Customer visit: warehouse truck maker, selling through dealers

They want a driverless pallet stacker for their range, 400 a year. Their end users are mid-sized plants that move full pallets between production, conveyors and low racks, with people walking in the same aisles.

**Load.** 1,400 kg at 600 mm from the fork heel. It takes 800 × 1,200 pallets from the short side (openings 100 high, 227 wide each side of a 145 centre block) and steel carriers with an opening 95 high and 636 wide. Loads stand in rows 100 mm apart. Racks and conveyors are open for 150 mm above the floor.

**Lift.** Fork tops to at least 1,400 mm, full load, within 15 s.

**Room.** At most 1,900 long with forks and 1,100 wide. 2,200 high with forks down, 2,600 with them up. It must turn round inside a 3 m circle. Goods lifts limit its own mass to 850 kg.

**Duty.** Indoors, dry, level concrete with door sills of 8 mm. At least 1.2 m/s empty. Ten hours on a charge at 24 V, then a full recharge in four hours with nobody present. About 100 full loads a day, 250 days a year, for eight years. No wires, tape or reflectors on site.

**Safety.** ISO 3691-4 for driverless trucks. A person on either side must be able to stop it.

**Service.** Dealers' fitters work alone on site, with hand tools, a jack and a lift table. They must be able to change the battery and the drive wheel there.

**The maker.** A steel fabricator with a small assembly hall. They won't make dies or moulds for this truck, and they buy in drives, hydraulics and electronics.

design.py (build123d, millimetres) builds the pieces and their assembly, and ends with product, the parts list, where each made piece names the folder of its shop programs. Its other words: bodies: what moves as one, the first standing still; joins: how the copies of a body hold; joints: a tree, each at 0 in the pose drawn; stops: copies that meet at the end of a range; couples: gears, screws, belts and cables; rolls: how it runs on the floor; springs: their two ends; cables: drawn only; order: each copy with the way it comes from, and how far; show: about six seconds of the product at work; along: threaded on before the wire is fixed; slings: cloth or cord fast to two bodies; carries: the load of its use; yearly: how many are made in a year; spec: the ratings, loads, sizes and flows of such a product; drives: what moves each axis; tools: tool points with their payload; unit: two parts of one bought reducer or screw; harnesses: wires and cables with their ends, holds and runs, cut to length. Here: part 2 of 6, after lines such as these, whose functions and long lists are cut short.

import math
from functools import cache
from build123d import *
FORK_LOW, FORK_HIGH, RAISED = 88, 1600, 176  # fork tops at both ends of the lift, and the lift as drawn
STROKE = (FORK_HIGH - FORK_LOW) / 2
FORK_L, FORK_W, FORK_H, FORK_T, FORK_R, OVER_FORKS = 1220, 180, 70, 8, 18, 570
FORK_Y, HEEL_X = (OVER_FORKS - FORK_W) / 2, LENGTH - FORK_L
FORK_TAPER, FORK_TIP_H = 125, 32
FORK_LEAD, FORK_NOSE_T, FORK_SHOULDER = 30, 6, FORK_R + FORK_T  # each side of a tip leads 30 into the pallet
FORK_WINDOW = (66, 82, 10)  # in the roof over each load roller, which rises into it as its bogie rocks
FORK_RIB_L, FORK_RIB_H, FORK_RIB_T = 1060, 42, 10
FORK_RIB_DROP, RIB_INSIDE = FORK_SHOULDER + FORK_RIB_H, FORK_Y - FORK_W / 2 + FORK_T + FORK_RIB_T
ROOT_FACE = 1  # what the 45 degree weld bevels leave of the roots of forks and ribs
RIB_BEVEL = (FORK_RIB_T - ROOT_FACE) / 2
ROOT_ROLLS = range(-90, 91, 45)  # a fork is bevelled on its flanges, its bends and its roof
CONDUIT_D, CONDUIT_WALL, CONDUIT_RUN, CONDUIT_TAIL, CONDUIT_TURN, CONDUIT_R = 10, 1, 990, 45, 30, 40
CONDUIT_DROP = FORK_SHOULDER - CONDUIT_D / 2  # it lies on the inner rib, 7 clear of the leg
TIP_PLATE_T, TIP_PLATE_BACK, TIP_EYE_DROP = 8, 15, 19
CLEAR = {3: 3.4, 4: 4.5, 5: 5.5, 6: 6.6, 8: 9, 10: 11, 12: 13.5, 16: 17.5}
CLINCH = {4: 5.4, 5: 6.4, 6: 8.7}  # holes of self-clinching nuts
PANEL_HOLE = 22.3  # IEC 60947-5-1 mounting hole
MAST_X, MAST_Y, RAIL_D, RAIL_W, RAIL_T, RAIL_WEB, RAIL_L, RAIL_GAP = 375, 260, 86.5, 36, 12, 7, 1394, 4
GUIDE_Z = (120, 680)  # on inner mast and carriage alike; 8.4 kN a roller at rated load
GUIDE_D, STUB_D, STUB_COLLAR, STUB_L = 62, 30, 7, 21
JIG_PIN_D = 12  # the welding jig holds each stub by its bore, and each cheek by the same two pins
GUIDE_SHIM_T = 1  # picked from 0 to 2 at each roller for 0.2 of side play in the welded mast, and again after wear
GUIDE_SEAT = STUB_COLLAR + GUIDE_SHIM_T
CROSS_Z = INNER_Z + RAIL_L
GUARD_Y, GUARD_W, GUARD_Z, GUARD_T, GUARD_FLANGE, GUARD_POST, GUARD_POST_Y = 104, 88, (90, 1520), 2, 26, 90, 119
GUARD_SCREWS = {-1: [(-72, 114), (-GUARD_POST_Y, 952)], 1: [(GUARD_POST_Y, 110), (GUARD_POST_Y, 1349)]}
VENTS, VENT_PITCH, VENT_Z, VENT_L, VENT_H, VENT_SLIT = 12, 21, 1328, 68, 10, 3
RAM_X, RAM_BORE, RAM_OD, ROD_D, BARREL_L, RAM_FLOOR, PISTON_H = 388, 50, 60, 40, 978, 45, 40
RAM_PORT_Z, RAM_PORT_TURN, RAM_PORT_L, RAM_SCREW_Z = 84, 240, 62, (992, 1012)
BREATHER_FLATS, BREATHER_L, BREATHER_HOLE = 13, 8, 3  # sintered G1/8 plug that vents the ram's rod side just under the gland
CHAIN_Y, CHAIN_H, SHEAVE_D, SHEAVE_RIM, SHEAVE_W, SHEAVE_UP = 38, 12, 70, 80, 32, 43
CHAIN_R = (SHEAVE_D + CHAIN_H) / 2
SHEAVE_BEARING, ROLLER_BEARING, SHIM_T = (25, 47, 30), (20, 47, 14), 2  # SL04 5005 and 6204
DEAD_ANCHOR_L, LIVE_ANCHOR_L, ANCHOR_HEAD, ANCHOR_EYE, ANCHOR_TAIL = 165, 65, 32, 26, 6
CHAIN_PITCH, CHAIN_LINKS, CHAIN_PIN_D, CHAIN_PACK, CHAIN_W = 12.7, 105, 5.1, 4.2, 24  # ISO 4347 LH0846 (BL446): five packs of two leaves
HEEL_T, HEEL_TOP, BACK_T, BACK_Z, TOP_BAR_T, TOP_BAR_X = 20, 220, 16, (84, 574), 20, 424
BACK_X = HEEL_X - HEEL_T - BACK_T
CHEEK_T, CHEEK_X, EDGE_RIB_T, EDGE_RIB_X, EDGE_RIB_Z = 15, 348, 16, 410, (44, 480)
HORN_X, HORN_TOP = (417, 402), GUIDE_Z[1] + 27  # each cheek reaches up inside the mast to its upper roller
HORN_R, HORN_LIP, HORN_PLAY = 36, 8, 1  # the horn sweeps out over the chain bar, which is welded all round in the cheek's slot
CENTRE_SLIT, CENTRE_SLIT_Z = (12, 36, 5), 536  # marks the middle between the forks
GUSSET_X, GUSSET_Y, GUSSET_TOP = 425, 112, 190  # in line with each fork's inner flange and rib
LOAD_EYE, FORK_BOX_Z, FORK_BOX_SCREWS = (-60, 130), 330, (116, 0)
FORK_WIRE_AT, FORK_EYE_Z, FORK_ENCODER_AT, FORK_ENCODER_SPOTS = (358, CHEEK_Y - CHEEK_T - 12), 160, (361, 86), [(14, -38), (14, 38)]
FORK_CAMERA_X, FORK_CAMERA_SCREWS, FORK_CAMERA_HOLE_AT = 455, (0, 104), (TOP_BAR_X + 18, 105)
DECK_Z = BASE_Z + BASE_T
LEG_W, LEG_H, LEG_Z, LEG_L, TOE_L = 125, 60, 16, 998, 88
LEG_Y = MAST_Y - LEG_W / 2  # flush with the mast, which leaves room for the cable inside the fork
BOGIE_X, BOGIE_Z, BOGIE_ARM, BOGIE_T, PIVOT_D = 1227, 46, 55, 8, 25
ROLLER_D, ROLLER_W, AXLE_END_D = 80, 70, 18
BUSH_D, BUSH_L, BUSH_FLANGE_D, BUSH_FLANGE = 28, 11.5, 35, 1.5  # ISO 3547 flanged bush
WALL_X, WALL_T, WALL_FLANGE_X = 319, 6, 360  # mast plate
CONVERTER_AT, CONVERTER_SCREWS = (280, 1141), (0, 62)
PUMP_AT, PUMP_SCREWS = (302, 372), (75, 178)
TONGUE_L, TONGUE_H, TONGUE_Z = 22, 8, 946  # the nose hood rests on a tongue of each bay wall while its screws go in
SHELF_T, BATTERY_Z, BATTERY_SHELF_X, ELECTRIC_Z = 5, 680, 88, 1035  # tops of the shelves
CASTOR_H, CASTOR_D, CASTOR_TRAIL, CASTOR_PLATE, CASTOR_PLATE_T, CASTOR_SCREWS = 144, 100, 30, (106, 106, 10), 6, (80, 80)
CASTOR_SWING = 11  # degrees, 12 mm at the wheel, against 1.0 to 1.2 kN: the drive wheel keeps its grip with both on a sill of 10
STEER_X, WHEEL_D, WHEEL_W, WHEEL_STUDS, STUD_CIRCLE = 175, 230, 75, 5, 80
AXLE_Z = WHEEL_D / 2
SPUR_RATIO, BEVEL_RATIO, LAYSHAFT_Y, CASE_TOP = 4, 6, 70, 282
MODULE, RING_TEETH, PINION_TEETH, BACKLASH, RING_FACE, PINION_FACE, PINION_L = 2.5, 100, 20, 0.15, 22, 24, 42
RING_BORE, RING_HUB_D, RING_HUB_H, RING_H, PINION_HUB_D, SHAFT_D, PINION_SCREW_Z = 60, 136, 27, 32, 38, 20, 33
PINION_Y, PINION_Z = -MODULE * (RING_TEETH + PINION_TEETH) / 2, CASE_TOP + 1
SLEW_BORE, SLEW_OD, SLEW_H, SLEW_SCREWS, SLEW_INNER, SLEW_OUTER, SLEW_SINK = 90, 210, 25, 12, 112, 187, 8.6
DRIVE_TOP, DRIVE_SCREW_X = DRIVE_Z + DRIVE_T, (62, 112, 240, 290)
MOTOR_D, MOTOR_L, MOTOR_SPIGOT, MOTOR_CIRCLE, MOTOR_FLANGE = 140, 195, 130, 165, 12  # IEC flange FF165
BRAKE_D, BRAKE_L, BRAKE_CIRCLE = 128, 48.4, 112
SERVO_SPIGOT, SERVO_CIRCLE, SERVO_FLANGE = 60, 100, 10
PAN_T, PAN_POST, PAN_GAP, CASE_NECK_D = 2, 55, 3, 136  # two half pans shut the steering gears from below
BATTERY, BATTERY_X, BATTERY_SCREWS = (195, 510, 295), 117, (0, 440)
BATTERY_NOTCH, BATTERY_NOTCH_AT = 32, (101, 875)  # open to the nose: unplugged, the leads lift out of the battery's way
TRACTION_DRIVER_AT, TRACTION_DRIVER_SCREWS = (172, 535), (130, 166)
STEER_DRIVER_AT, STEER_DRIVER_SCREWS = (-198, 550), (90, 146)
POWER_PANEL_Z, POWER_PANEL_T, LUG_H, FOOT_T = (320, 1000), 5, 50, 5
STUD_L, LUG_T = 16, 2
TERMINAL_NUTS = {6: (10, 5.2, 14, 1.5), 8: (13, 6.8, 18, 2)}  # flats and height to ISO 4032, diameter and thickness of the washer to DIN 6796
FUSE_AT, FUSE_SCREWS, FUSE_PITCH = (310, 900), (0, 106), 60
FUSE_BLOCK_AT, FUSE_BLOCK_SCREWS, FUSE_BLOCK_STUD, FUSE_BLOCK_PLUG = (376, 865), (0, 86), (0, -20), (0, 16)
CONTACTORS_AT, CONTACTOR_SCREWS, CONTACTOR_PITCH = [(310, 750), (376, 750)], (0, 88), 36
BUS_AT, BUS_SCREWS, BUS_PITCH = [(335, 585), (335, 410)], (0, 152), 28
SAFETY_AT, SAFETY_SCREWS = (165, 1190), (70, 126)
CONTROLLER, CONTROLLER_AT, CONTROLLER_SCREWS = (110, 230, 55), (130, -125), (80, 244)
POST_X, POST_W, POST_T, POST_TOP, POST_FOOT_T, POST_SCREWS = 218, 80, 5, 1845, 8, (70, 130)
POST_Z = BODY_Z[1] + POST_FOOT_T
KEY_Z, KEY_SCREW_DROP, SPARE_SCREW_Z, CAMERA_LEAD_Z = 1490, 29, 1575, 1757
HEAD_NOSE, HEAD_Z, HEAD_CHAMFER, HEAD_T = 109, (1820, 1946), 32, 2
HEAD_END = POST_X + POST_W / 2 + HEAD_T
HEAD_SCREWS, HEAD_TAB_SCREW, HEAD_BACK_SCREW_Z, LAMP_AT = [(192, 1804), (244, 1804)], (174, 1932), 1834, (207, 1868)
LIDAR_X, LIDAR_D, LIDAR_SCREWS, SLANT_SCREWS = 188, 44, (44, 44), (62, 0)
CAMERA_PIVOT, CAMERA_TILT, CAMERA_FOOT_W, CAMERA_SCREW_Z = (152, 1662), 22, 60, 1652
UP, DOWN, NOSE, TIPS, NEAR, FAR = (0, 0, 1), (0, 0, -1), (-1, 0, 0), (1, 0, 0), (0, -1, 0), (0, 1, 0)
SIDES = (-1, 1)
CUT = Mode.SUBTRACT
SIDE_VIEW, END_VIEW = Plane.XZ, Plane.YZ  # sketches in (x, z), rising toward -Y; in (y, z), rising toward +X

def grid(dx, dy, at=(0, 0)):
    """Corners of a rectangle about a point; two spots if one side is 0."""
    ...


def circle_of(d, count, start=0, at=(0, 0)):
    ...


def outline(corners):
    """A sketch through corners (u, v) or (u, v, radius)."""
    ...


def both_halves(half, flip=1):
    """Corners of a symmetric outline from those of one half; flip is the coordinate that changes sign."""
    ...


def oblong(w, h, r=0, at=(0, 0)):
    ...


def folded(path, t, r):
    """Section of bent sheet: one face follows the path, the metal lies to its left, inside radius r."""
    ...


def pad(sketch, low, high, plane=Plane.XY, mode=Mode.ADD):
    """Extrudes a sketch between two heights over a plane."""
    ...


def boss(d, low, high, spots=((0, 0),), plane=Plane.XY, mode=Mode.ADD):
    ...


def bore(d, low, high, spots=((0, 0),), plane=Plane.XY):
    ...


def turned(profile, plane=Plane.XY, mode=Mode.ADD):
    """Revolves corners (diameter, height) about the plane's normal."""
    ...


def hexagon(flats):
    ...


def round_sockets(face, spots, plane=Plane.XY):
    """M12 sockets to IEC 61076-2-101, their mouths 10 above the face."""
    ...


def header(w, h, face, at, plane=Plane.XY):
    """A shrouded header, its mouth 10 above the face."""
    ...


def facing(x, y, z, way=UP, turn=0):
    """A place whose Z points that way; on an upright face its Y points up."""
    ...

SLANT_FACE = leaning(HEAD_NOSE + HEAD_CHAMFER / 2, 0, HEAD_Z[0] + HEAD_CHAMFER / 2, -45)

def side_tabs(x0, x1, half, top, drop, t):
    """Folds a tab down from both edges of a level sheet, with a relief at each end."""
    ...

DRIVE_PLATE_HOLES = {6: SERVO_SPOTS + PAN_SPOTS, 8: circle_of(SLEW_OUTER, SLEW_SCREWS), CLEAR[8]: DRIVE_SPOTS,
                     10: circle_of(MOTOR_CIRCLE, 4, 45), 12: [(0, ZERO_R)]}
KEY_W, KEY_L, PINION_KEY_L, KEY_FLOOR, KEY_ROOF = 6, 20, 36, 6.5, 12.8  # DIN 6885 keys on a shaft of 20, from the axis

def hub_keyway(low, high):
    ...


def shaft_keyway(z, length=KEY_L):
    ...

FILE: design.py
def guard_channel(side):
    half = GUARD_W / 2
    pad(folded([(-GUARD_FLANGE, -half), (GUARD_T, -half), (GUARD_T, half), (-GUARD_FLANGE, half)], GUARD_T, GUARD_T), *GUARD_Z)
    bore(CLEAR[6], 0, GUARD_T, [(y - side * GUARD_Y, z) for y, z in GUARD_SCREWS[side]], END_VIEW)


@cache
def make_vented_guard():
    with BuildPart() as guard:
        guard_channel(-1)
        with BuildSketch(END_VIEW):
            with Locations((0, VENT_Z)), GridLocations(0, VENT_PITCH, 1, VENTS):
                SlotOverall(VENT_L, VENT_H)
            with Locations((0, VENT_Z - VENT_PITCH * (VENTS + 1) / 2)):
                SlotOverall(VENT_L, VENT_SLIT)
        extrude(amount=GUARD_T, mode=CUT)
    return guard.part


@cache
def make_plain_guard():
    with BuildPart() as guard:
        guard_channel(1)
    return guard.part


# ---------------------------------------------------------------- carriage

def fork_blank():
    half = FORK_W / 2
    with BuildPart() as fork:
        pad(folded([(half, -FORK_H), (half, 0), (-half, 0), (-half, -FORK_H)], FORK_T, FORK_R), 0, FORK_L - FORK_TAPER, END_VIEW)
        for at in grid(2 * BOGIE_ARM, 0, (BOGIE_X - HEEL_X, 0)):
            pad(oblong(*FORK_WINDOW, at), -FORK_T, 0, mode=CUT)
    return fork.part


def root_rim(roll):
    """Height at which the bevel begins, on the side of the root that faces so many degrees from the top."""
    return (FORK_W / 2 - FORK_SHOULDER) * abs(math.sin(math.radians(roll))) - FORK_SHOULDER * math.cos(math.radians(roll)) + FORK_R + ROOT_FACE


@cache
def make_fork():
    with BuildPart() as fork:
        add(fork_blank())
        for roll in ROOT_ROLLS:  # the groove that the weld fills
            rim = root_rim(roll)
            pad(outline([(0, rim), (FORK_T, rim + FORK_T), (0, rim + FORK_T)]), -FORK_W, FORK_W, Plane(Rot(roll, 0, 0) * SIDE_VIEW.location), CUT)
    return fork.part


@cache
def make_fork_weld():
    with BuildPart() as weld:
        add(fork_blank())
        add(make_fork(), mode=CUT)
    return weld.part


NOSE_TURN = math.atan2(FORK_LEAD, FORK_TAPER)


@cache
def make_fork_nose():
    """Both flanges are folded down along lines that close in toward the tip."""
    flat, r, t, sin, cos = FORK_W / 2 - FORK_SHOULDER, FORK_SHOULDER, FORK_NOSE_T, math.sin(NOSE_TURN), math.cos(NOSE_TURN)
    run, lap = (FORK_TAPER - r * sin) / cos, (r - t) * sin / cos
    along = Plane((0, flat, 0), x_dir=(sin, cos, 0), z_dir=(cos, -sin, 0))
    flange = Plane((0, flat, 0), x_dir=(cos, -sin, 0), z_dir=(-sin, -cos, 0))
    with BuildPart() as nose:
        pad(outline([(0, 0), (FORK_TAPER, 0), (FORK_TAPER, flat - run * sin - 10), (run * cos, flat - run * sin), (0, flat)]), -t, 0)
        pad(folded([(r, -FORK_TIP_H), (r, 0), (-t, 0)], t, r - t) & oblong(r, 2 * FORK_H, 0, (r / 2, 0)), 0, run, along)
        pad(outline([(-lap, -FORK_H), (run, -FORK_TIP_H), (run, -r - 3), (-lap, -r - 3)]), -r, t - r, flange)
        mirror(about=Plane.XZ)
    return nose.part


def fork_rib_blank():
    with BuildPart() as rib:
        pad(outline([(0, 0), (FORK_RIB_L / 2, 0), (FORK_RIB_L, FORK_RIB_H / 2), (FORK_RIB_L, FORK_RIB_H), (0, FORK_RIB_H)]), -FORK_RIB_T / 2,
            FORK_RIB_T / 2, SIDE_VIEW)
    return rib.part


@cache
def make_fork_rib():
    with BuildPart() as rib:
        add(fork_rib_blank())
        chamfer(rib.edges().filter_by(Axis.Z).group_by(Axis.X)[0], RIB_BEVEL)
    return rib.part


@cache
def make_rib_weld():
    with BuildPart() as weld:
        pad(outline([(0, ROOT_FACE / 2), (RIB_BEVEL, FORK_RIB_T / 2), (0, FORK_RIB_T / 2)]), -FORK_RIB_H / 2, FORK_RIB_H / 2)
    return weld.part


CONDUIT_SLANT = (FORK_Y - RIB_INSIDE) / math.sin(math.radians(CONDUIT_TURN))


@cache
def conduit_path():
    """From the back of the heel bar along the rib, and beyond the leg over to the middle of the fork."""
    knee = Vector(CONDUIT_RUN, 0)
    ankle = knee + Vector(CONDUIT_SLANT, 0).rotate(Axis.Z, CONDUIT_TURN)
    with BuildLine() as path:
        FilletPolyline((0, 0), knee, ankle, ankle + Vector(CONDUIT_TAIL, 0), radius=CONDUIT_R)
    return path.wire()


@cache
def make_fork_conduit():
    path = conduit_path()
    with BuildPart() as conduit:  # for the tip sensor's cable
        with BuildSketch(END_VIEW):
            Circle(CONDUIT_D / 2)
            Circle(CONDUIT_D / 2 - CONDUIT_WALL, mode=CUT)
        sweep(path=path)
    return conduit.part


@cache
def make_tip_plate():
    inner = FORK_SHOULDER - FORK_NOSE_T
    half = FORK_W / 2 - FORK_SHOULDER - (FORK_TAPER - TIP_PLATE_BACK + TIP_PLATE_T) * math.tan(NOSE_TURN) + inner / math.cos(NOSE_TURN) - 0.2
    with BuildPart() as plate:
        pad(outline(both_halves([(half, -FORK_TIP_H), (half, -FORK_NOSE_T, inner + 1)], 0)), 0, TIP_PLATE_T, END_VIEW)
        bore(12, 0, TIP_PLATE_T, [(0, -TIP_EYE_DROP)], END_VIEW)
    return plate.part


@cache
def make_heel_bar():
    low, roof, inner, outer = FORK_LOW - FORK_H, FORK_LOW - FORK_T - 2, LEG_Y - LEG_W / 2 - 5, LEG_Y + LEG_W / 2 + 5
    with BuildPart() as bar:  # straddles the legs and lands on them before the forks can; a notch for each fork's conduit
        pad(outline(both_halves([(inner, low), (inner, roof, 6), (outer, roof, 6), (outer, low),
                                 (OVER_FORKS / 2, low), (OVER_FORKS / 2, HEEL_TOP, 10)], 0)), -HEEL_T, 0, END_VIEW)
        for s in SIDES:
            pad(oblong(2 * (inner - RIB_INSIDE) + CONDUIT_D + 1, CONDUIT_D + 1, CONDUIT_D / 2, (s * inner, FORK_LOW - CONDUIT_DROP)), -HEEL_T, 0, END_VIEW, CUT)
        bore(12, -HEEL_T, 0, [LOAD_EYE], END_VIEW)
    return bar.part


@cache
def make_carriage_plate():
    with BuildPart() as plate:
        pad(oblong(OVER_FORKS, BACK_Z[1] - BACK_Z[0], 0, (0, sum(BACK_Z) / 2)), 0, BACK_T, END_VIEW)
        bore(36, 0, BACK_T, [LOAD_EYE], END_VIEW)
        pad(oblong(*CENTRE_SLIT, (0, CENTRE_SLIT_Z)), 0, BACK_T, END_VIEW, CUT)
        bore(5, 0, BACK_T, grid(*FORK_BOX_SCREWS, (0, FORK_BOX_Z)), END_VIEW)
    return plate.part


@cache
def make_carriage_cheek():
    low, high = BACK_Z
    slot = high + TOP_BAR_T + HORN_PLAY
    lip = slot + HORN_LIP
    with BuildPart() as cheek:
        pad(outline([(CHEEK_X, low, 15), (BACK_X, low), (BACK_X, high), (TOP_BAR_X, high), (TOP_BAR_X, slot), (BACK_X, slot), (BACK_X, lip),
                     (HORN_X[0], lip, HORN_R), (HORN_X[1], HORN_TOP, 15), (CHEEK_X, HORN_TOP, 15)]), -CHEEK_T / 2, CHEEK_T / 2, SIDE_VIEW)
        bore(JIG_PIN_D, -CHEEK_T, CHEEK_T, [(MAST_X, z) for z in GUIDE_Z], SIDE_VIEW)
        bore(6, -CHEEK_T, CHEEK_T, [(TRACK_X + TRACK_LUG[0], TRACK_Z[1] - RAISED), (FORK_WIRE_AT[0], FORK_EYE_Z)], SIDE_VIEW)
    return cheek.part


@cache
def make_carriage_rib():
    low, knee = EDGE_RIB_Z
    with BuildPart() as rib:
        pad(outline([(EDGE_RIB_X, low, 5), (BACK_X - 14, FORK_LOW - FORK_H, 5), (BACK_X + BACK_T, FORK_LOW - FORK_H), (BACK_X + BACK_T, BACK_Z[0]), (BACK_X, BACK_Z[0]), (BACK_X, BACK_Z[1]), (TOP_BAR_X, BACK_Z[1]),
                     (EDGE_RIB_X, knee)]), -EDGE_RIB_T / 2, EDGE_RIB_T / 2, SIDE_VIEW)
    return rib.part


@cache
def make_heel_gusset():
    low, heel = FORK_LOW - FORK_H, BACK_X + BACK_T
    with BuildPart() as gusset:
        pad(outline([(heel - 25, low), (heel, low), (heel, BACK_Z[0]), (BACK_X, BACK_Z[0]), (BACK_X, GUSSET_TOP), (BACK_X - 8, GUSSET_TOP),
                     (GUSSET_X, BACK_Z[0] + 40, 10), (GUSSET_X, BACK_Z[0] - 18, 10)]), -EDGE_RIB_T / 2, EDGE_RIB_T / 2, SIDE_VIEW)
    return gusset.part


@cache
def make_chain_bar():
    with BuildPart() as bar:
        pad(outline(both_halves([(TOP_BAR_X - 14, CHAIN_Y + 15, 5), (TOP_BAR_X, CHAIN_Y + 15, 3), (TOP_BAR_X, OVER_FORKS / 2), (BACK_X + BACK_T, OVER_FORKS / 2)])), 0, TOP_BAR_T)
        bore(RAM_OD + 12, 0, TOP_BAR_T, [(RAM_X, 0)])
        bore(CLEAR[16], 0, TOP_BAR_T, grid(0, 2 * CHAIN_Y, (RAM_X + CHAIN_R, 0)))
        bore(20, 0, TOP_BAR_T, [FORK_CAMERA_HOLE_AT])  # way of the camera's cable
        bore(4, 0, TOP_BAR_T, grid(*FORK_CAMERA_SCREWS, (FORK_CAMERA_X, 0)))
    return bar.part


# ---------------------------------------------------------------- post and head

@cache
def make_post():
    half, wall = POST_W / 2, POST_W / 2 - POST_T
    with BuildPart() as post:
        pad(oblong(POST_W, POST_W, 2 * POST_T), POST_Z, POST_TOP)
        pad(oblong(2 * wall, 2 * wall, POST_T), POST_Z, POST_TOP, mode=CUT)
        bore(5, -half, half, [(x - POST_X, z) for x, z in HEAD_SCREWS], SIDE_VIEW)
        bore(5, wall, half, [(0, KEY_Z - KEY_SCREW_DROP), (0, SPARE_SCREW_Z)], SIDE_VIEW)
        bore(PANEL_HOLE, wall, half, [(0, KEY_Z)], SIDE_VIEW)
        bore(5, wall, half, [(0, HEAD_BACK_SCREW_Z)], END_VIEW)
        bore(5, -half, -wall, grid(20, 0, (0, CAMERA_SCREW_Z)), END_VIEW)
        bore(20, -half, -wall, [(0, CAMERA_LEAD_Z)], END_VIEW)
    return post.part


@cache
def make_post_foot():
    with BuildPart() as foot:
        pad(oblong(POST_W + 22, POST_SCREWS[1] + 32, 10), 0, POST_FOOT_T)
        bore(66, 0, POST_FOOT_T)
        bore(CLEAR[8], 0, POST_FOOT_T, grid(*POST_SCREWS))
    return foot.part


@cache
def make_head_shell():
    (low, top), half, face = HEAD_Z, POST_W / 2, Plane(SLANT_FACE)
    path = [(HEAD_END, HEAD_BACK_SCREW_Z - 9), (HEAD_END, top), (HEAD_NOSE, top), (HEAD_NOSE, low + HEAD_CHAMFER), (HEAD_NOSE + HEAD_CHAMFER, low),
        (POST_X - half - 1, low)]
    with BuildPart() as shell:
        pad(folded(path, HEAD_T, HEAD_T), 0.5 - half, half - 0.5, SIDE_VIEW)
        side_tabs(HEAD_TAB_SCREW[0] - 34, HEAD_TAB_SCREW[0] + 54, half, top, 23, HEAD_T)
        bore(CLINCH[5], -half, half, [HEAD_TAB_SCREW], SIDE_VIEW)
        bore(LIDAR_D + 1, top - HEAD_T, top, [(LIDAR_X, 0)])
        bore(CLEAR[4], top - HEAD_T, top, grid(*LIDAR_SCREWS, (LIDAR_X, 0)))
        bore(CLEAR[5], HEAD_END - HEAD_T, HEAD_END, [(0, HEAD_BACK_SCREW_Z)], END_VIEW)
        pad(oblong(47, 23, 4), -HEAD_T - 1, 1, face, CUT)
        bore(CLEAR[4], -HEAD_T - 1, 1, grid(*SLANT_SCREWS), face)
    return shell.part


@cache
def make_head_cover():
    (low, top), t, chin = HEAD_Z, HEAD_T / 2, HEAD_SCREWS[0][1] - 12
    with BuildPart() as cover:
        pad(outline([(HEAD_END, chin, 3), (HEAD_END, top, 4), (HEAD_NOSE, top, 4), (HEAD_NOSE, low + HEAD_CHAMFER, 4), (HEAD_NOSE + HEAD_CHAMFER, low, 4),
                     (POST_X - POST_W / 2 - 12, low, 4), (POST_X - POST_W / 2 + 5, chin, 3)]), -t, t, SIDE_VIEW)
        bore(PANEL_HOLE, -t, t, [LAMP_AT], SIDE_VIEW)
        bore(CLEAR[5], -t, t, [*HEAD_SCREWS, HEAD_TAB_SCREW], SIDE_VIEW)
    return cover.part


@cache
def make_camera_bracket():
    back, half, (x, z) = POST_X - POST_W / 2, CAMERA_FOOT_W / 2 + 2, CAMERA_PIVOT
    nose, slope = x - 18, math.tan(math.radians(CAMERA_TILT))
    with BuildPart() as bracket:
        pad(folded([(nose, -half), (back, -half), (back, half), (nose, half)], 2, 2), z - 22, z + 28)
        pad(outline([(nose, z + 28 - 36 * slope), (nose + 36, z + 28), (nose, z + 28)]), -half, half, SIDE_VIEW, CUT)
        bore(CLEAR[5], -half, half, [CAMERA_PIVOT], SIDE_VIEW)
        bore(CLEAR[5], back - 2, back, grid(20, 0, (0, CAMERA_SCREW_Z)), END_VIEW)
    return bracket.part


# ---------------------------------------------------------------- bought: drive unit

AXLE = Plane((0, 0, AXLE_Z), x_dir=(1, 0, 0), z_dir=(0, 1, 0))  # heights on it are Y
MOTOR_KEY_Z, BRAKE_KEY_Z, SERVO_KEY_Z = -19, MOTOR_L + 11, PINION_Z + PINION_L / 2 - DRIVE_TOP
# An Oldham coupling takes up the 0.15 by which the motor's axis can miss the gearbox's
COUPLING_D, COUPLING_Z, CROSS_DISC_T, TONGUE_W, TONGUE_H = 40, (-40, -7), 4, 10, 7
INPUT_TOP, MOTOR_SHAFT_END = DRIVE_TOP + COUPLING_Z[0] - CROSS_DISC_T - 0.5, COUPLING_Z[0] + TONGUE_H + 2
MOTOR_STUDS, MOTOR_LUG_Y, MOTOR_PLUG_Z = [(x, 150) for x in (-28, 0, 28)], 92, (172, 146)


@cache
def make_gear_case():
    lay = [(0, LAYSHAFT_Y)]
    with BuildPart() as case:
        turned([(0, -2), (84, -2), (110, 42), (168, 42, 4), (168, 90, 10), (90, 108), (0, 108)], AXLE)
        pad(oblong(76, 58, 14, (0, LAYSHAFT_Y + 1)), AXLE_Z, 240)
        boss(CASE_NECK_D, 236, CASE_TOP)
        boss(128, 236, CASE_TOP - 12, lay)
        turned([(0, CASE_TOP), (RING_BORE - 0.05, CASE_TOP), (RING_BORE - 0.05, CASE_TOP + 9), (RING_BORE - 2, CASE_TOP + 10), (0, CASE_TOP + 10)])
        turned([(0, -2), (68, -2), (68, 24), (56, 24), (56, 46), (152, 46), (152, 84), (68, 84), (68, 102), (0, 102)], AXLE, CUT)
        bore(116, 243, 265, lay)
        bore(30, AXLE_Z + 60, 243, lay)
        bore(42, 200, 243, lay)
        bore(34, 243, 265)
        bore(47, 265, CASE_TOP + 10)
        bore(8, CASE_TOP - 14, CASE_TOP, circle_of(SLEW_INNER, SLEW_SCREWS))
    return case.part


@cache
def make_wheel_hub():
    with BuildPart() as hub:  # flange, shaft and crown wheel
        turned([(0, -22), (48, -22), (49.9, -21), (49.9, -14), (108, -14), (108, -4), (40, -4), (40, 48), (144, 48), (144, 57.5), (100, 61),
            (100, 56), (40, 56), (40, 101), (0, 101)], AXLE)
        boss(12, -39, -14, circle_of(STUD_CIRCLE, WHEEL_STUDS), AXLE)
    return hub.part


@cache
def make_layshaft():
    with BuildPart() as shaft:  # bevel pinion below, spur wheel above
        turned([(0, AXLE_Z + 50), (17, AXLE_Z + 50), (24, AXLE_Z + 72), (20, AXLE_Z + 74), (20, 245), (111.5, 245), (111.5, 263), (0, 263)])
    return shaft.part


@cache
def make_input_pinion():
    with BuildPart() as pinion:
        turned([(0, 245), (28, 245), (28, 266), (35, 266), (35, 274.05), (39, 274.05), (39, 282.95), (35, 282.95), (35, INPUT_TOP - 1), (33, INPUT_TOP),
            (0, INPUT_TOP)])
        pad(oblong(COUPLING_D, TONGUE_W + 0.04), INPUT_TOP - TONGUE_H - 0.5, INPUT_TOP, mode=CUT)
    return pinion.part


@cache
def make_coupling_cross():
    with BuildPart() as cross:
        boss(COUPLING_D, 0, CROSS_DISC_T)
        pad(oblong(COUPLING_D - 5, TONGUE_W), -TONGUE_H, 0)
        pad(oblong(TONGUE_W, COUPLING_D - 5), CROSS_DISC_T, CROSS_DISC_T + TONGUE_H)
        rims = cross.edges().group_by(Axis.Z)
        chamfer(rims[0] + rims[-1], 0.8)
    return cross.part


@cache
def make_coupling_hub():
    low, high = COUPLING_Z
    with BuildPart() as hub:
        turned([(0, low), (COUPLING_D, low), (COUPLING_D, high), (SHAFT_D + 1, high), (SHAFT_D, high - 0.5), (SHAFT_D, MOTOR_SHAFT_END - 2), (0, MOTOR_SHAFT_END - 2)])
        pad(oblong(TONGUE_W + 0.04, COUPLING_D + 2), low, low + TONGUE_H + 0.5, mode=CUT)
        hub_keyway(MOTOR_SHAFT_END, high)
        bore(6, 0, COUPLING_D, [(0, MOTOR_KEY_Z)], SIDE_VIEW)
    return hub.part


@cache
def make_ring(inside, outside, width):
    """A bearing ring, seal, shim or disc."""
    with BuildPart() as ring:
        boss(outside, 0, width)
        bore(inside, 0, width)
    return ring.part


@cache
def make_hub_seal():
    with BuildPart() as seal:  # radial shaft seal DIN 3760 40 x 68 x 8, its lip drawn into the shaft
        turned([(68, 0), (68, 8), (64, 8), (64, 2), (46, 2), (44, 7.5), (41.5, 7.5), (39.4, 6), (43, 0)])
    return seal.part


@cache
def make_wheel_rim():
    half = WHEEL_W / 2
    with BuildPart() as rim:
        turned([(50, -24), (160, -24), (166, -half), (180, -half), (180, half), (166, half), (160, -14), (50, -14)], AXLE)
        bore(CLEAR[12], -24, -14, circle_of(STUD_CIRCLE, WHEEL_STUDS), AXLE)
    return rim.part


@cache
def make_drive_tyre():
    with BuildPart() as tyre:
        turned(both_halves([(180, WHEEL_W / 2), (WHEEL_D, WHEEL_W / 2 - 2, 6)]), AXLE)
    return tyre.part


@cache
def make_slewing_outer_ring():
    with BuildPart() as ring:
        add(make_ring(148, SLEW_OD, SLEW_H))
        bore(CLEAR[8], 0, SLEW_H, circle_of(SLEW_OUTER, SLEW_SCREWS))
        bore(14, 0, SLEW_SINK, circle_of(SLEW_OUTER, SLEW_SCREWS))
    return ring.part


@cache
def make_slewing_inner_ring():
    with BuildPart() as ring:
        add(make_ring(SLEW_BORE, 147.9, SLEW_H))
        bore(CLEAR[8], 0, SLEW_H, circle_of(SLEW_INNER, SLEW_SCREWS))
        bore(14, SLEW_H - SLEW_SINK, SLEW_H, circle_of(SLEW_INNER, SLEW_SCREWS))
    return ring.part


@cache
def make_traction_stator():
    with BuildPart() as motor:
        turned([(0, -4), (MOTOR_SPIGOT - 2, -4), (MOTOR_SPIGOT - 0.05, -3), (MOTOR_SPIGOT - 0.05, 0), (190, 0), (190, MOTOR_FLANGE),
            (MOTOR_D, MOTOR_FLANGE), (MOTOR_D, MOTOR_L, 4), (0, MOTOR_L)])
        pad(oblong(88, 36, 5, MOTOR_STUDS[1]), 8 - MOTOR_LUG_Y, -50, SIDE_VIEW)  # terminal board
        boss(16, -MOTOR_LUG_Y, -60, MOTOR_STUDS, SIDE_VIEW)
        boss(6, -MOTOR_LUG_Y - 12, -60, MOTOR_STUDS, SIDE_VIEW)
        round_sockets(MOTOR_D / 2 - 1, [(0, z) for z in MOTOR_PLUG_Z], Plane(facing(0, 0, 0, NOSE)))
        # bearing bores, winding heads, air gap and the encoder's room
        turned([(0, -4), (25.1, -4), (25.1, 16), (122, 16), (122, 40), (79, 40), (79, 135), (122, 135), (122, 158), (60, 158), (60, 174), (25.1, 174),
            (25.1, MOTOR_L), (0, MOTOR_L)], mode=CUT)
        bore(6, MOTOR_L - 14, MOTOR_L, circle_of(BRAKE_CIRCLE, 3))
        bore(CLEAR[10], 0, MOTOR_FLANGE, DRIVE_PLATE_HOLES[10])
    return motor.part


@cache
def make_traction_rotor():
    d = SHAFT_D - 0.02
    with BuildPart() as rotor:
        turned([(0, MOTOR_SHAFT_END), (d - 2, MOTOR_SHAFT_END), (d, MOTOR_SHAFT_END + 1), (d, COUPLING_Z[1]), (25, COUPLING_Z[1]),
            (25, 16.1), (32, 16.1), (32, 38), (78, 38), (78, 137), (32, 137), (32, 164),
            (54, 164), (54, 167), (32, 167),
                (32, 173.9), (25, 173.9), (25, MOTOR_L), (d, MOTOR_L), (d, MOTOR_L + 25), (d - 2, MOTOR_L + 26), (0, MOTOR_L + 26)])
        shaft_keyway(MOTOR_KEY_Z)
        shaft_keyway(BRAKE_KEY_Z)
    return rotor.part


@cache
def make_brake_body():
    with BuildPart() as body:
        turned([(35, 16.2), (BRAKE_D, 16.2), (BRAKE_D, BRAKE_L, 1.5), (35, BRAKE_L)])
        boss(10, 0, 17, circle_of(BRAKE_CIRCLE, 3))
        bore(6.4, 0, BRAKE_L, circle_of(BRAKE_CIRCLE, 3))
    return body.part


@cache
def make_brake_armature():
    with BuildPart() as plate:
        turned([(35, 9), (BRAKE_D - 1, 9), (BRAKE_D - 1, 16), (35, 16)])
        bore(10.4, 9, 16, circle_of(BRAKE_CIRCLE, 3))
    return plate.part


@cache
def make_brake_disc():
    with BuildPart() as disc:
        turned([(SHAFT_D, 0), (100, 0), (100, 9), (34, 9), (34, 20), (SHAFT_D, 20)])
        hub_keyway(0, 20)
    return disc.part


SERVO_LEADS, SERVO_GLAND, SERVO_L, SERVO_TOP = [(0, 155), (0, 215)], 38, 230, 238


@cache
def make_steering_motor():
    with BuildPart() as motor:
        turned([(0, -22), (SERVO_SPIGOT - 2, -22), (SERVO_SPIGOT - 0.05, -21), (SERVO_SPIGOT - 0.05, 0), (80, 0), (80, 80), (0, 80)])
        pad(oblong(88, 88, 8), 0, SERVO_FLANGE)
        pad(oblong(60, 60, 8), 80, 195)
        pad(oblong(58, 58, 12), 195, SERVO_L)  # encoder
        boss(16, SERVO_L, SERVO_TOP)  # gland of its safe channel
        boss(16, 28, SERVO_GLAND, SERVO_LEADS, SIDE_VIEW)  # glands
        bore(CLEAR[6], 0, SERVO_FLANGE, circle_of(SERVO_CIRCLE, 4, 45))
        turned([(0, -22), (25.1, -22), (25.1, 14), (62, 14), (62, 40), (0, 40)], mode=CUT)
    return motor.part


@cache
def make_steering_shaft():
    end, d = PINION_Z - DRIVE_TOP, SHAFT_D + 0.03  # the pinion is shrunk on hot, so that the key takes no reversing blows
    with BuildPart() as shaft:  # with the last planet carrier
        turned([(0, end), (d - 2, end), (d, end + 1), (d, end + PINION_L), (25, end + PINION_L), (25, 14.1), (60, 14.1), (60, 39.9), (0, 39.9)])
        shaft_keyway(SERVO_KEY_Z, PINION_KEY_L)
    return shaft.part


@cache
def make_key(length):
    with BuildPart() as key:
        pad(oblong(KEY_W, length, KEY_W / 2 - 0.1), KEY_FLOOR, KEY_FLOOR + KEY_W, END_VIEW)
    return key.part


# ---------------------------------------------------------------- bought: wheels and rollers

@cache
def make_castor_plate():
    with BuildPart() as plate:
        pad(oblong(*CASTOR_PLATE), -CASTOR_PLATE_T, 0)
        turned([(0, 0), (72, 0), (72, -14), (30, -14), (30, -28.2), (40, -28.2), (40, -33), (0, -33)])
        bore(CLEAR[8], -CASTOR_PLATE_T, 0, grid(*CASTOR_SCREWS))
    return plate.part


CASTOR_AXLE, CASTOR_PIVOT = (CASTOR_TRAIL, CASTOR_D / 2 - CASTOR_H), (-28, -50)
CASTOR_SPRING_X, CASTOR_SPRING_Z, CASTOR_SPRING_D, CASTOR_WIRE, CASTOR_BRIDGE_T = -58, (-120, -54), 40, 7, 10
CASTOR_BUMP_X = 18  # where the arm's cheeks meet the head


@cache
def make_castor_fork():
    """Swivel head with a bracket ahead of the wheel: its upper jaw stops the arm, its lower jaw seats the spring."""
    seat, jaw, spine = CASTOR_SPRING_Z[0], CASTOR_SPRING_Z[1] + CASTOR_BRIDGE_T, CASTOR_SPRING_X + CASTOR_SPRING_D / 2 + 1
    with BuildPart() as fork:
        boss(76, -28, -14.1)
        pad(outline([(-24, -18), (-24, seat - 8, 5), (-76, seat - 8), (-76, seat), (spine, seat), (spine, jaw), (-56, jaw), (-56, jaw + 12, 5), (-38, -18)]),
            -22.8, 22.8, SIDE_VIEW)
        boss(18, -22.8, 22.8, [CASTOR_PIVOT], SIDE_VIEW)
        boss(10, -29, 29, [CASTOR_PIVOT], SIDE_VIEW)
        boss(CASTOR_SPRING_D - 2 * CASTOR_WIRE - 1, seat, seat + 8, [(CASTOR_SPRING_X, 0)])
        bore(30.1, -28, -14)
    return fork.part


@cache
def make_castor_arm():
    (x, z), (pivot, _), seat = CASTOR_AXLE, CASTOR_PIVOT, CASTOR_SPRING_Z[1]
    bump = Vector(CASTOR_PIVOT) + (Vector(CASTOR_BUMP_X, -28) - Vector(CASTOR_PIVOT)).rotate(Axis.Z, -CASTOR_SWING)
    with BuildPart() as arm:
        for s in SIDES:
            pad(outline([(-74, seat), (-74, seat + CASTOR_BRIDGE_T), (pivot, -37), (bump.X, bump.Y), (x + 18, z - 16, 10), (x - 16, z - 16, 10), (pivot - 6, -64, 10)]),
                s * 23, s * 29, SIDE_VIEW)
        pad(oblong(32, 58, 0, (CASTOR_SPRING_X, 0)), seat, seat + CASTOR_BRIDGE_T)
        boss(CASTOR_SPRING_D - 2 * CASTOR_WIRE - 3, seat - 5, seat, [(CASTOR_SPRING_X, 0)])
        boss(15, -29, 29, [CASTOR_AXLE], SIDE_VIEW)
        bore(10.05, -29, 29, [CASTOR_PIVOT], SIDE_VIEW)
    return arm.part


@cache
def make_castor_wheel():
    with BuildPart() as wheel:
        turned(both_halves([(15.1, 22.8), (40, 22.8), (40, 12), (74, 12), (74, 20), (CASTOR_D, 20, 5)]))
    return wheel.part


@cache
def make_roller_core():
    end, (_, seat, width) = ROLLER_W / 2, ROLLER_BEARING
    with BuildPart() as core:
        turned(both_halves([(41, end - width), (seat - 0.015, end - width), (seat - 0.015, end - 0.5), (seat + 1, end), (58, end)]))  # seats N7
    return core.part


@cache
def make_roller_tyre():
    with BuildPart() as tyre:
        turned(both_halves([(58, ROLLER_W / 2), (ROLLER_D, ROLLER_W / 2, 3)]))
    return tyre.part


@cache
def make_bogie_bush():
    sunk, tight = BUSH_FLANGE - BUSH_L, BUSH_D + 0.05
    with BuildPart() as bush:
        turned([(PIVOT_D, sunk), (BUSH_D - 1, sunk), (tight, sunk + 1), (tight, 0), (BUSH_FLANGE_D, 0), (BUSH_FLANGE_D, BUSH_FLANGE),
            (PIVOT_D, BUSH_FLANGE)])
    return bush.part

@cache
def make_mast_rail():
    half, track = RAIL_D / 2, RAIL_D / 2 - RAIL_T
    with BuildPart() as rail:
        pad(outline(both_halves([(half, 0), (half, RAIL_W), (track, RAIL_W, 2), (track, RAIL_WEB, 3)], 0)), 0, RAIL_L)
    return rail.part


@cache
def make_guide_hub():
    reach = RAIL_GAP + RAIL_W - RAIL_WEB - 0.2
    with BuildPart() as hub:  # inner ring with the side roller
        turned([(STUB_D, GUIDE_SEAT), (46, GUIDE_SEAT), (46, 11), (42, 11), (42, 27), (46, 27), (46, 30), (0, 30), (0, STUB_L + GUIDE_SHIM_T + 0.5),
            (STUB_D, STUB_L + GUIDE_SHIM_T + 0.5)])
        boss(10, -8, 8, [(0, reach - 5)], END_VIEW)
    return hub.part


@cache
def make_guide_roller():
    with BuildPart() as roller:
        turned([(46.4, 9), (GUIDE_D, 9, 1), (GUIDE_D, 29, 1), (46.4, 29), (46.4, 26.9), (42.1, 26.9), (42.1, 11.1), (46.4, 11.1)])
    return roller.part


# ---------------------------------------------------------------- bought: hydraulics and chains

RAM_PORT_WAY = (math.cos(math.radians(RAM_PORT_TURN)), math.sin(math.radians(RAM_PORT_TURN)), 0)
RAM_LUG_X, RAM_LUG_SPOTS = WALL_X + WALL_T - RAM_X, [(0, z - DECK_Z) for z in RAM_SCREW_Z]


@cache
def make_ram_barrel():
    gland, port = RAM_FLOOR + PISTON_H + STROKE, Plane(facing(0, 0, RAM_PORT_Z - DECK_Z, RAM_PORT_WAY))
    vent = Plane(facing(0, 0, gland - BREATHER_HOLE, RAM_PORT_WAY))
    with BuildPart() as barrel:
        turned([(0, -12), (28, -12), (30, -11), (30, 0), (RAM_OD, 0), (RAM_OD, BARREL_L - 30), (RAM_OD + 4, BARREL_L - 30), (RAM_OD + 4, BARREL_L),
            (0, BARREL_L)])
        pad(oblong(26, 44, 3, (0, sum(RAM_SCREW_Z) / 2 - DECK_Z)), RAM_LUG_X, -20, END_VIEW)
        pad(hexagon(24), 20, RAM_PORT_L, port)  # burst valve, G3/8
        pad(hexagon(BREATHER_FLATS), RAM_BORE / 2, RAM_OD / 2 + BREATHER_L, vent)
        bore(RAM_BORE, RAM_FLOOR, gland)
        bore(ROD_D + 0.1, gland, BARREL_L)
        bore(6, 0, RAM_PORT_L, plane=port)
        bore(BREATHER_HOLE, 0, RAM_OD / 2 + BREATHER_L, plane=vent)
        bore(14, RAM_PORT_Z - DECK_Z - 8, RAM_FLOOR)
        bore(8, RAM_LUG_X, RAM_LUG_X + 18, RAM_LUG_SPOTS, END_VIEW)
    return barrel.part


@cache
def make_ram_rod():
    top = CROSS_Z - DECK_Z - RAM_FLOOR
    with BuildPart() as rod:
        turned([(0, 0), (RAM_BORE - 0.1, 0), (RAM_BORE - 0.1, PISTON_H), (ROD_D, PISTON_H), (ROD_D, top), (24.8, top), (24.8, top + 21),
            (22.8, top + 22), (0, top + 22)])
    return rod.part


# The power unit stands on its foot plate: X toward the nose, Y up, Z into the truck.
PUMP_AXIS = Plane((0, 0, 74), x_dir=(1, 0, 0), z_dir=(0, 1, 0))
PUMP_MOTOR_SPOTS, TANK_SCREW = grid(96, 96), (-44, 74)
PUMP_ELBOW, PUMP_STUDS, PUMP_LUG_X, VALVE_PLUG, STARTER_PLUG = (102, 0, 96), [(200, 58), (200, 90)], 100, (16, 46), (160, 74)
PUMP_OUTLET, PUMP_OUTLET_L = Pos(*PUMP_ELBOW) * Rot(45, 0, 0), 32


@cache
def make_pump_manifold():
    x, y, z = PUMP_ELBOW
    with BuildPart() as manifold:
        pad(oblong(105, 206, 8), 0, 10)
        pad(oblong(112, 70, 4), 10, 132)
        boss(20, 50, x + 10, [(y, z)], END_VIEW)  # adjustable outlet elbow, G3/8
        boss(19, 0, PUMP_OUTLET_L, plane=Plane(PUMP_OUTLET))
        bore(6, 0, PUMP_OUTLET_L, plane=Plane(PUMP_OUTLET))
        boss(36, 50, 100, [VALVE_PLUG], END_VIEW)  # coil of the lowering valve
        round_sockets(100, [VALVE_PLUG], END_VIEW)
        boss(19, 50, 78, [(-20, 46)], END_VIEW)  # relief valve
        turned([(0, -35), (90, -35), (90, -53), (64, -53), (64, -115), (16, -115), (16, -175), (50, -175), (50, -195), (0, -195)], PUMP_AXIS)  # gear pump and strainer
        bore(8, 0, 12, grid(*PUMP_SCREWS))
        bore(6, 20, 35, PUMP_MOTOR_SPOTS, PUMP_AXIS)
        for s in SIDES:
            bore(6, s * 32, s * 46, [TANK_SCREW], END_VIEW)
    return manifold.part


@cache
def make_pump_motor():
    with BuildPart() as motor:
        turned([(0, 35), (114, 35), (114, 225), (118, 225), (118, 255, 8), (0, 255)], PUMP_AXIS)
        pad(oblong(112, 114, 6), 35, 43, PUMP_AXIS)
        bore(CLEAR[6], 35, 43, PUMP_MOTOR_SPOTS, PUMP_AXIS)
        pad(oblong(76, 56, 8, (180, 74)), 45, PUMP_LUG_X - 6, END_VIEW)  # starting solenoid
        studs(PUMP_STUDS, PUMP_LUG_X, END_VIEW)
        round_sockets(PUMP_LUG_X - 6, [STARTER_PLUG], END_VIEW)
    return motor.part


@cache
def make_oil_tank():
    with BuildPart() as tank:
        pad(oblong(150, 132, 20, (-7, -4)), -204, -54, PUMP_AXIS)
        boss(98, -54, -35, plane=PUMP_AXIS)
        pad(oblong(144, 126, 17, (-7, -4)), -201, -57, PUMP_AXIS, CUT)
        bore(90, -57, -35, plane=PUMP_AXIS)
        bore(CLEAR[6], -50, 50, [TANK_SCREW], END_VIEW)
        boss(22, 67, 96, [(-78, 44)], END_VIEW)  # filler neck, rising above the oil
        boss(24, -92, -46, [(96, 30)], PUMP_AXIS)
        boss(30, -46, -36, [(96, 30)], PUMP_AXIS)  # breather cap
    return tank.part


P_CLIP_D, P_CLIP_W, P_CLIP_T, P_CLIP_LINER, P_CLIP_SCREW_X, P_CLIP_END, P_CLIP_LEGS = 18, 15, 1, 1.8, 17, 24.5, 2.2
P_CLIP_AXIS = P_CLIP_D / 2 + P_CLIP_LINER + P_CLIP_T


@cache
def make_hose_clip():
    loop, bend, upper = P_CLIP_AXIS - P_CLIP_T / 2, 2, P_CLIP_LEGS - P_CLIP_T / 2
    fall = math.degrees(math.asin((P_CLIP_AXIS - upper - bend) / (loop + bend)))
    knee = (loop + bend) * math.cos(math.radians(fall))
    with BuildPart() as band:
        with BuildLine(SIDE_VIEW) as path:
            Line((P_CLIP_END, P_CLIP_T / 2), (0, P_CLIP_T / 2))
            CenterArc((0, P_CLIP_AXIS), loop, -90, -270 - fall)
            CenterArc((knee, upper + bend), bend, 180 - fall, 90 + fall)
            Line((knee, upper), (P_CLIP_END, upper))
        with BuildSketch(END_VIEW.offset(P_CLIP_END)):
            Rectangle(P_CLIP_W, P_CLIP_T, align=(Align.CENTER, Align.MIN))
        sweep(path=path.line)
        bore(6.4, 0, P_CLIP_LEGS, [(P_CLIP_SCREW_X, 0)])
    return band.part


@cache
def make_hose_clip_liner():
    with BuildPart() as liner:
        with BuildSketch(END_VIEW) as channel:  # its lips grip the band's edges
            add(outline(both_halves([(P_CLIP_W / 2 + 1.2, -0.8), (P_CLIP_W / 2 + 1.2, P_CLIP_T + P_CLIP_LINER)], 0)))
            add([oblong(P_CLIP_W + 0.1, P_CLIP_T + 0.1, 0, (0, P_CLIP_T / 2)), oblong(P_CLIP_W - 4, 2)], mode=CUT)
        extrude(amount=7.8)
        revolve(channel.sketch, axis=Axis((0, 0, P_CLIP_AXIS), FAR), revolution_arc=296)
        split(bisect_by=Plane.XY)
    return liner.part


@cache
def make_chain_anchor(length):
    with BuildPart() as anchor:
        boss(16, -length, 0)
        pad(outline([(-9, 0), (9, 0), (9, ANCHOR_HEAD, 8), (-9, ANCHOR_HEAD, 8)]), -CHAIN_W / 2, CHAIN_W / 2, SIDE_VIEW)
        for s in SIDES:
            pad(oblong(20, CHAIN_PACK + 0.2, 0, (0, s * CHAIN_PACK)), ANCHOR_EYE - 8, ANCHOR_HEAD, mode=CUT)  # comb for the chain's leaves
        bore(CHAIN_PIN_D + 0.05, -CHAIN_W, CHAIN_W, [(0, ANCHOR_EYE)], SIDE_VIEW)
        bore(4, -8, 8, [(0, ANCHOR_TAIL - length)], SIDE_VIEW)
    return anchor.part


END_LINKS = 5


@cache
def make_leaf_chain_end():
    """The links at one end of a chain, from the eye that the anchor's pin goes through."""
    with BuildPart() as chain:
        boss(CHAIN_PIN_D, -CHAIN_W / 2, CHAIN_W / 2, [(0, k * CHAIN_PITCH) for k in range(1, END_LINKS + 1)], SIDE_VIEW)
        for k in range(END_LINKS):
            leaf = oblong(CHAIN_H, CHAIN_PITCH + CHAIN_H, CHAIN_H / 2 - 0.1, (0, (k + 0.5) * CHAIN_PITCH))
            for pack in (-2, 0, 2) if k % 2 else SIDES:
                pad(leaf, (pack - 0.5) * CHAIN_PACK + 0.05, (pack + 0.5) * CHAIN_PACK - 0.05, SIDE_VIEW)
        bore(CHAIN_PIN_D + 0.05, -CHAIN_W, CHAIN_W, plane=SIDE_VIEW)
    return chain.part


CHAIN_PIN_HOLE = CHAIN_W / 2 + 1


@cache
def make_chain_pin():
    end = CHAIN_PIN_HOLE + 2.5
    with BuildPart() as pin:
        turned([(0, -end), (CHAIN_PIN_D - 1, -end), (CHAIN_PIN_D, 0.5 - end), (CHAIN_PIN_D, CHAIN_W / 2), (8, CHAIN_W / 2), (8, CHAIN_W / 2 + 1.6),
            (0, CHAIN_W / 2 + 1.6)])
        bore(1.5, -CHAIN_PIN_D, CHAIN_PIN_D, [(0, -CHAIN_PIN_HOLE)], END_VIEW)
    return pin.part


@cache
def make_spring_pin(d, length):
    """Along X, drawn a little over the hole that it grips."""
    with BuildPart() as pin:
        boss(d + 0.04, -length / 2, length / 2, plane=END_VIEW)
        chamfer(pin.edges().filter_by(GeomType.CIRCLE), d / 10)
        bore(0.6 * d, -length, length, plane=END_VIEW)
        pad(oblong(d / 10, d, 0, (0, d / 2)), -length, length, END_VIEW, CUT)
    return pin.part


# ---------------------------------------------------------------- bought: electrics

def studs(spots, face, plane=Plane.XY):
    """M8 terminal studs on collars that end at the face."""
    boss(18, face - 8, face, spots, plane)
    boss(8, face, face + STUD_L, spots, plane)


def power_header(h, face, at):
    """Mega-Fit header of two columns."""
    header(14, h, face, at)
    pad(oblong(1, h, 0, at), face, face + 10)


def foot(w, h, screws, d=5, t=FOOT_T):
    pad(oblong(w, h, 4), 0, t)
    bore(CLEAR[d], 0, t, grid(*screws))


BATTERY_PLUG, BATTERY_SIGNAL = ((-16, y, BATTERY_NOTCH_AT[1] - BATTERY_Z) for y in (120, -150))


@cache
def make_battery():
    deep, wide, high = BATTERY
    with BuildPart() as battery:
        pad(oblong(deep, wide, 6, (deep / 2, 0)), 0, high - 20)
        pad(oblong(deep + 3, wide + 3, 7, (deep / 2, 0)), high - 20, high)
        pad(oblong(30, wide - 30, 4, (-11, 0)), 0, FOOT_T)
        bore(CLEAR[8], 0, FOOT_T, grid(*BATTERY_SCREWS, (-13, 0)))
        for s in SIDES:
            pad(oblong(110, 30, 12, (s * 150, 120)), 0, 20, END_VIEW, CUT)  # grips
        x, y, z = BATTERY_PLUG
        pad(oblong(34, 62, 3, (x, z)), -y, -BATTERY_SIGNAL[1] - 10, SIDE_VIEW)
        for at in grid(0, 29, (x, z)):
            pad(oblong(26, 26, 0, at), -y, 23 - y, SIDE_VIEW, CUT)  # SB175 socket
            pad(oblong(4, 12, 0, at), 4 - y, 23 - y, SIDE_VIEW)
        round_sockets(-BATTERY_SIGNAL[1] - 10, [(x, z)], SIDE_VIEW)
    return battery.part


DRIVER_H, DRIVER_PHASES, DRIVER_SUPPLY, DRIVER_PLUGS = 48, [(u, -50) for u in (-38, -4, 30)], [(-50, 52), (-50, -5)], [(40, 52), (40, 12)]
DRIVER_LOGIC = (-8, 20)


@cache
def make_traction_driver():
    with BuildPart() as driver:
        foot(150, 182, TRACTION_DRIVER_SCREWS)
        pad(oblong(144, 148, 12), FOOT_T, DRIVER_H)
        chamfer(driver.edges().group_by(Axis.Z)[-1], 5)
        studs(DRIVER_PHASES + DRIVER_SUPPLY, DRIVER_H + 8)
        round_sockets(DRIVER_H, DRIVER_PLUGS)
        power_header(8, DRIVER_H, DRIVER_LOGIC)
    return driver.part


STEER_DRIVER_H, STEER_DRIVER_PLUGS = 36, [(36, v) for v in (-48, -16, 16, 48)]


@cache
def make_steering_driver():
    with BuildPart() as driver:
        foot(108, 160, STEER_DRIVER_SCREWS)
        pad(oblong(104, 130, 5), FOOT_T, STEER_DRIVER_H)
        with Locations((-16, 0, STEER_DRIVER_H)), GridLocations(10, 0, 6, 1):
            Box(5, 130, 20, mode=CUT)  # fins
        for high, at in zip((14, 8), STEER_DRIVER_PLUGS):
            power_header(high, STEER_DRIVER_H, at)
        round_sockets(STEER_DRIVER_H, STEER_DRIVER_PLUGS[2:])
    return driver.part


@cache
def make_main_fuse():
    with BuildPart() as fuse:
        foot(34, 120, FUSE_SCREWS)
        pad(oblong(30, 88, 4), FOOT_T, LUG_H - 8)
        pad(oblong(22, 34, 3), LUG_H - 8, LUG_H + 2)
        studs(grid(0, FUSE_PITCH), LUG_H)
    return fuse.part


@cache
def make_fuse_block():
    with BuildPart() as block:  # one stud in, a plug out behind the fuses
        foot(40, 100, FUSE_BLOCK_SCREWS)
        pad(oblong(48, 68, 5), FOOT_T, LUG_H - 8)
        studs([FUSE_BLOCK_STUD], LUG_H)
        power_header(14, LUG_H - 8, FUSE_BLOCK_PLUG)
    return block.part


@cache
def make_terminal_nut(d):
    flats, high, washer, t = TERMINAL_NUTS[d]
    with BuildPart() as nut:  # its conical washer is pressed flat, and keeps the lug clamped as the copper settles
        boss(washer, 0, t)
        pad(hexagon(flats), t, t + high)
        bore(d + 0.4, 0, t)
        bore(d, t, t + high)
    return nut.part


@cache
def make_terminal_cap(d, deep):
    flats, _, washer, t = TERMINAL_NUTS[d]
    with BuildPart() as cap:  # grips the nut, and its brim covers the washer and the lug's ring
        turned([(0, 0), (flats + 8, 0), (flats + 8, t + 1.5), (flats + 5, t + 1.5), (flats + 5, deep + 1.5, 1), (0, deep + 1.5)])
        pad(hexagon(flats - 0.1), 0, deep, mode=CUT)
        bore(washer + 0.2, 0, t)
    return cap.part


COIL_PLUG = (-20, 0)


@cache
def make_contactor():
    with BuildPart() as contactor:
        foot(40, 102, CONTACTOR_SCREWS)
        pad(oblong(58, 70, 10), FOOT_T, LUG_H - 8)
        studs(grid(0, CONTACTOR_PITCH), LUG_H)
        header(8, 8, LUG_H - 8, COIL_PLUG)
    return contactor.part


BUS_STUDS = [(0, k * BUS_PITCH) for k in range(-2, 3)]


@cache
def make_bus_bar():
    with BuildPart() as bar:
        foot(30, 166, BUS_SCREWS)
        pad(oblong(24, 136, 4), FOOT_T, LUG_H - 8)
        studs(BUS_STUDS, LUG_H)
    return bar.part


CONVERTER_PLUGS, CONVERTER_W = [(-22, 20), (22, 20)], 110


@cache
def make_converter():
    with BuildPart() as converter:
        pad(oblong(CONVERTER_W, 90, 4), 0, 44)
        with Locations((0, 0, 44)), GridLocations(10, 0, 9, 1):
            Box(5, 90, 16, mode=CUT)  # fins
        round_sockets(CONVERTER_W / 2, CONVERTER_PLUGS, END_VIEW)
        bore(6, 0, 12, grid(*CONVERTER_SCREWS))
    return converter.part


CONTROLLER_PORTS = {"service": (-25, -90), "pendant": (-25, -58), "display": (-25, 90), "safety": (-25, 58), "carriage": (-25, 26),
                    "lidar": (25, 90), "slant": (25, 58), "camera": (25, 26)}
CONTROLLER_IO, CONTROLLER_AERIALS = (25, -60), [(-25, -28), (-25, -4)]


@cache
def make_controller():
    deep, wide, high = CONTROLLER
    with BuildPart() as controller:
        foot(deep, wide + 28, CONTROLLER_SCREWS)
        pad(oblong(deep, wide, 6), FOOT_T, high)
        with Locations((-deep / 2, 0, high / 2 + 3)), GridLocations(0, 12, 1, 17):
            Box(12, 6, high - 16, mode=CUT)  # fins
        round_sockets(high, list(CONTROLLER_PORTS.values()))
        header(7.5, 31.5, high, CONTROLLER_IO)
        boss(6.35, high, high + 10, CONTROLLER_AERIALS)  # SMA
    return controller.part


SAFETY_H, SAFETY_IO = 45, (15, 35)
SAFETY_PLUGS = {"near": (25, -35), "far": (-25, -35), "data": (0, 0), "angle": (28, -5), "speed": (-28, -5), "main": (-28, 25)}


@cache
def make_safety_controller():
    with BuildPart() as unit:
        foot(90, 140, SAFETY_SCREWS, 3)
        pad(oblong(90, 110, 5), FOOT_T, SAFETY_H)
        round_sockets(SAFETY_H, list(SAFETY_PLUGS.values()))
        header(25.5, 7.5, SAFETY_H, SAFETY_IO)
    return unit.part


SCANNER_TOP = 36
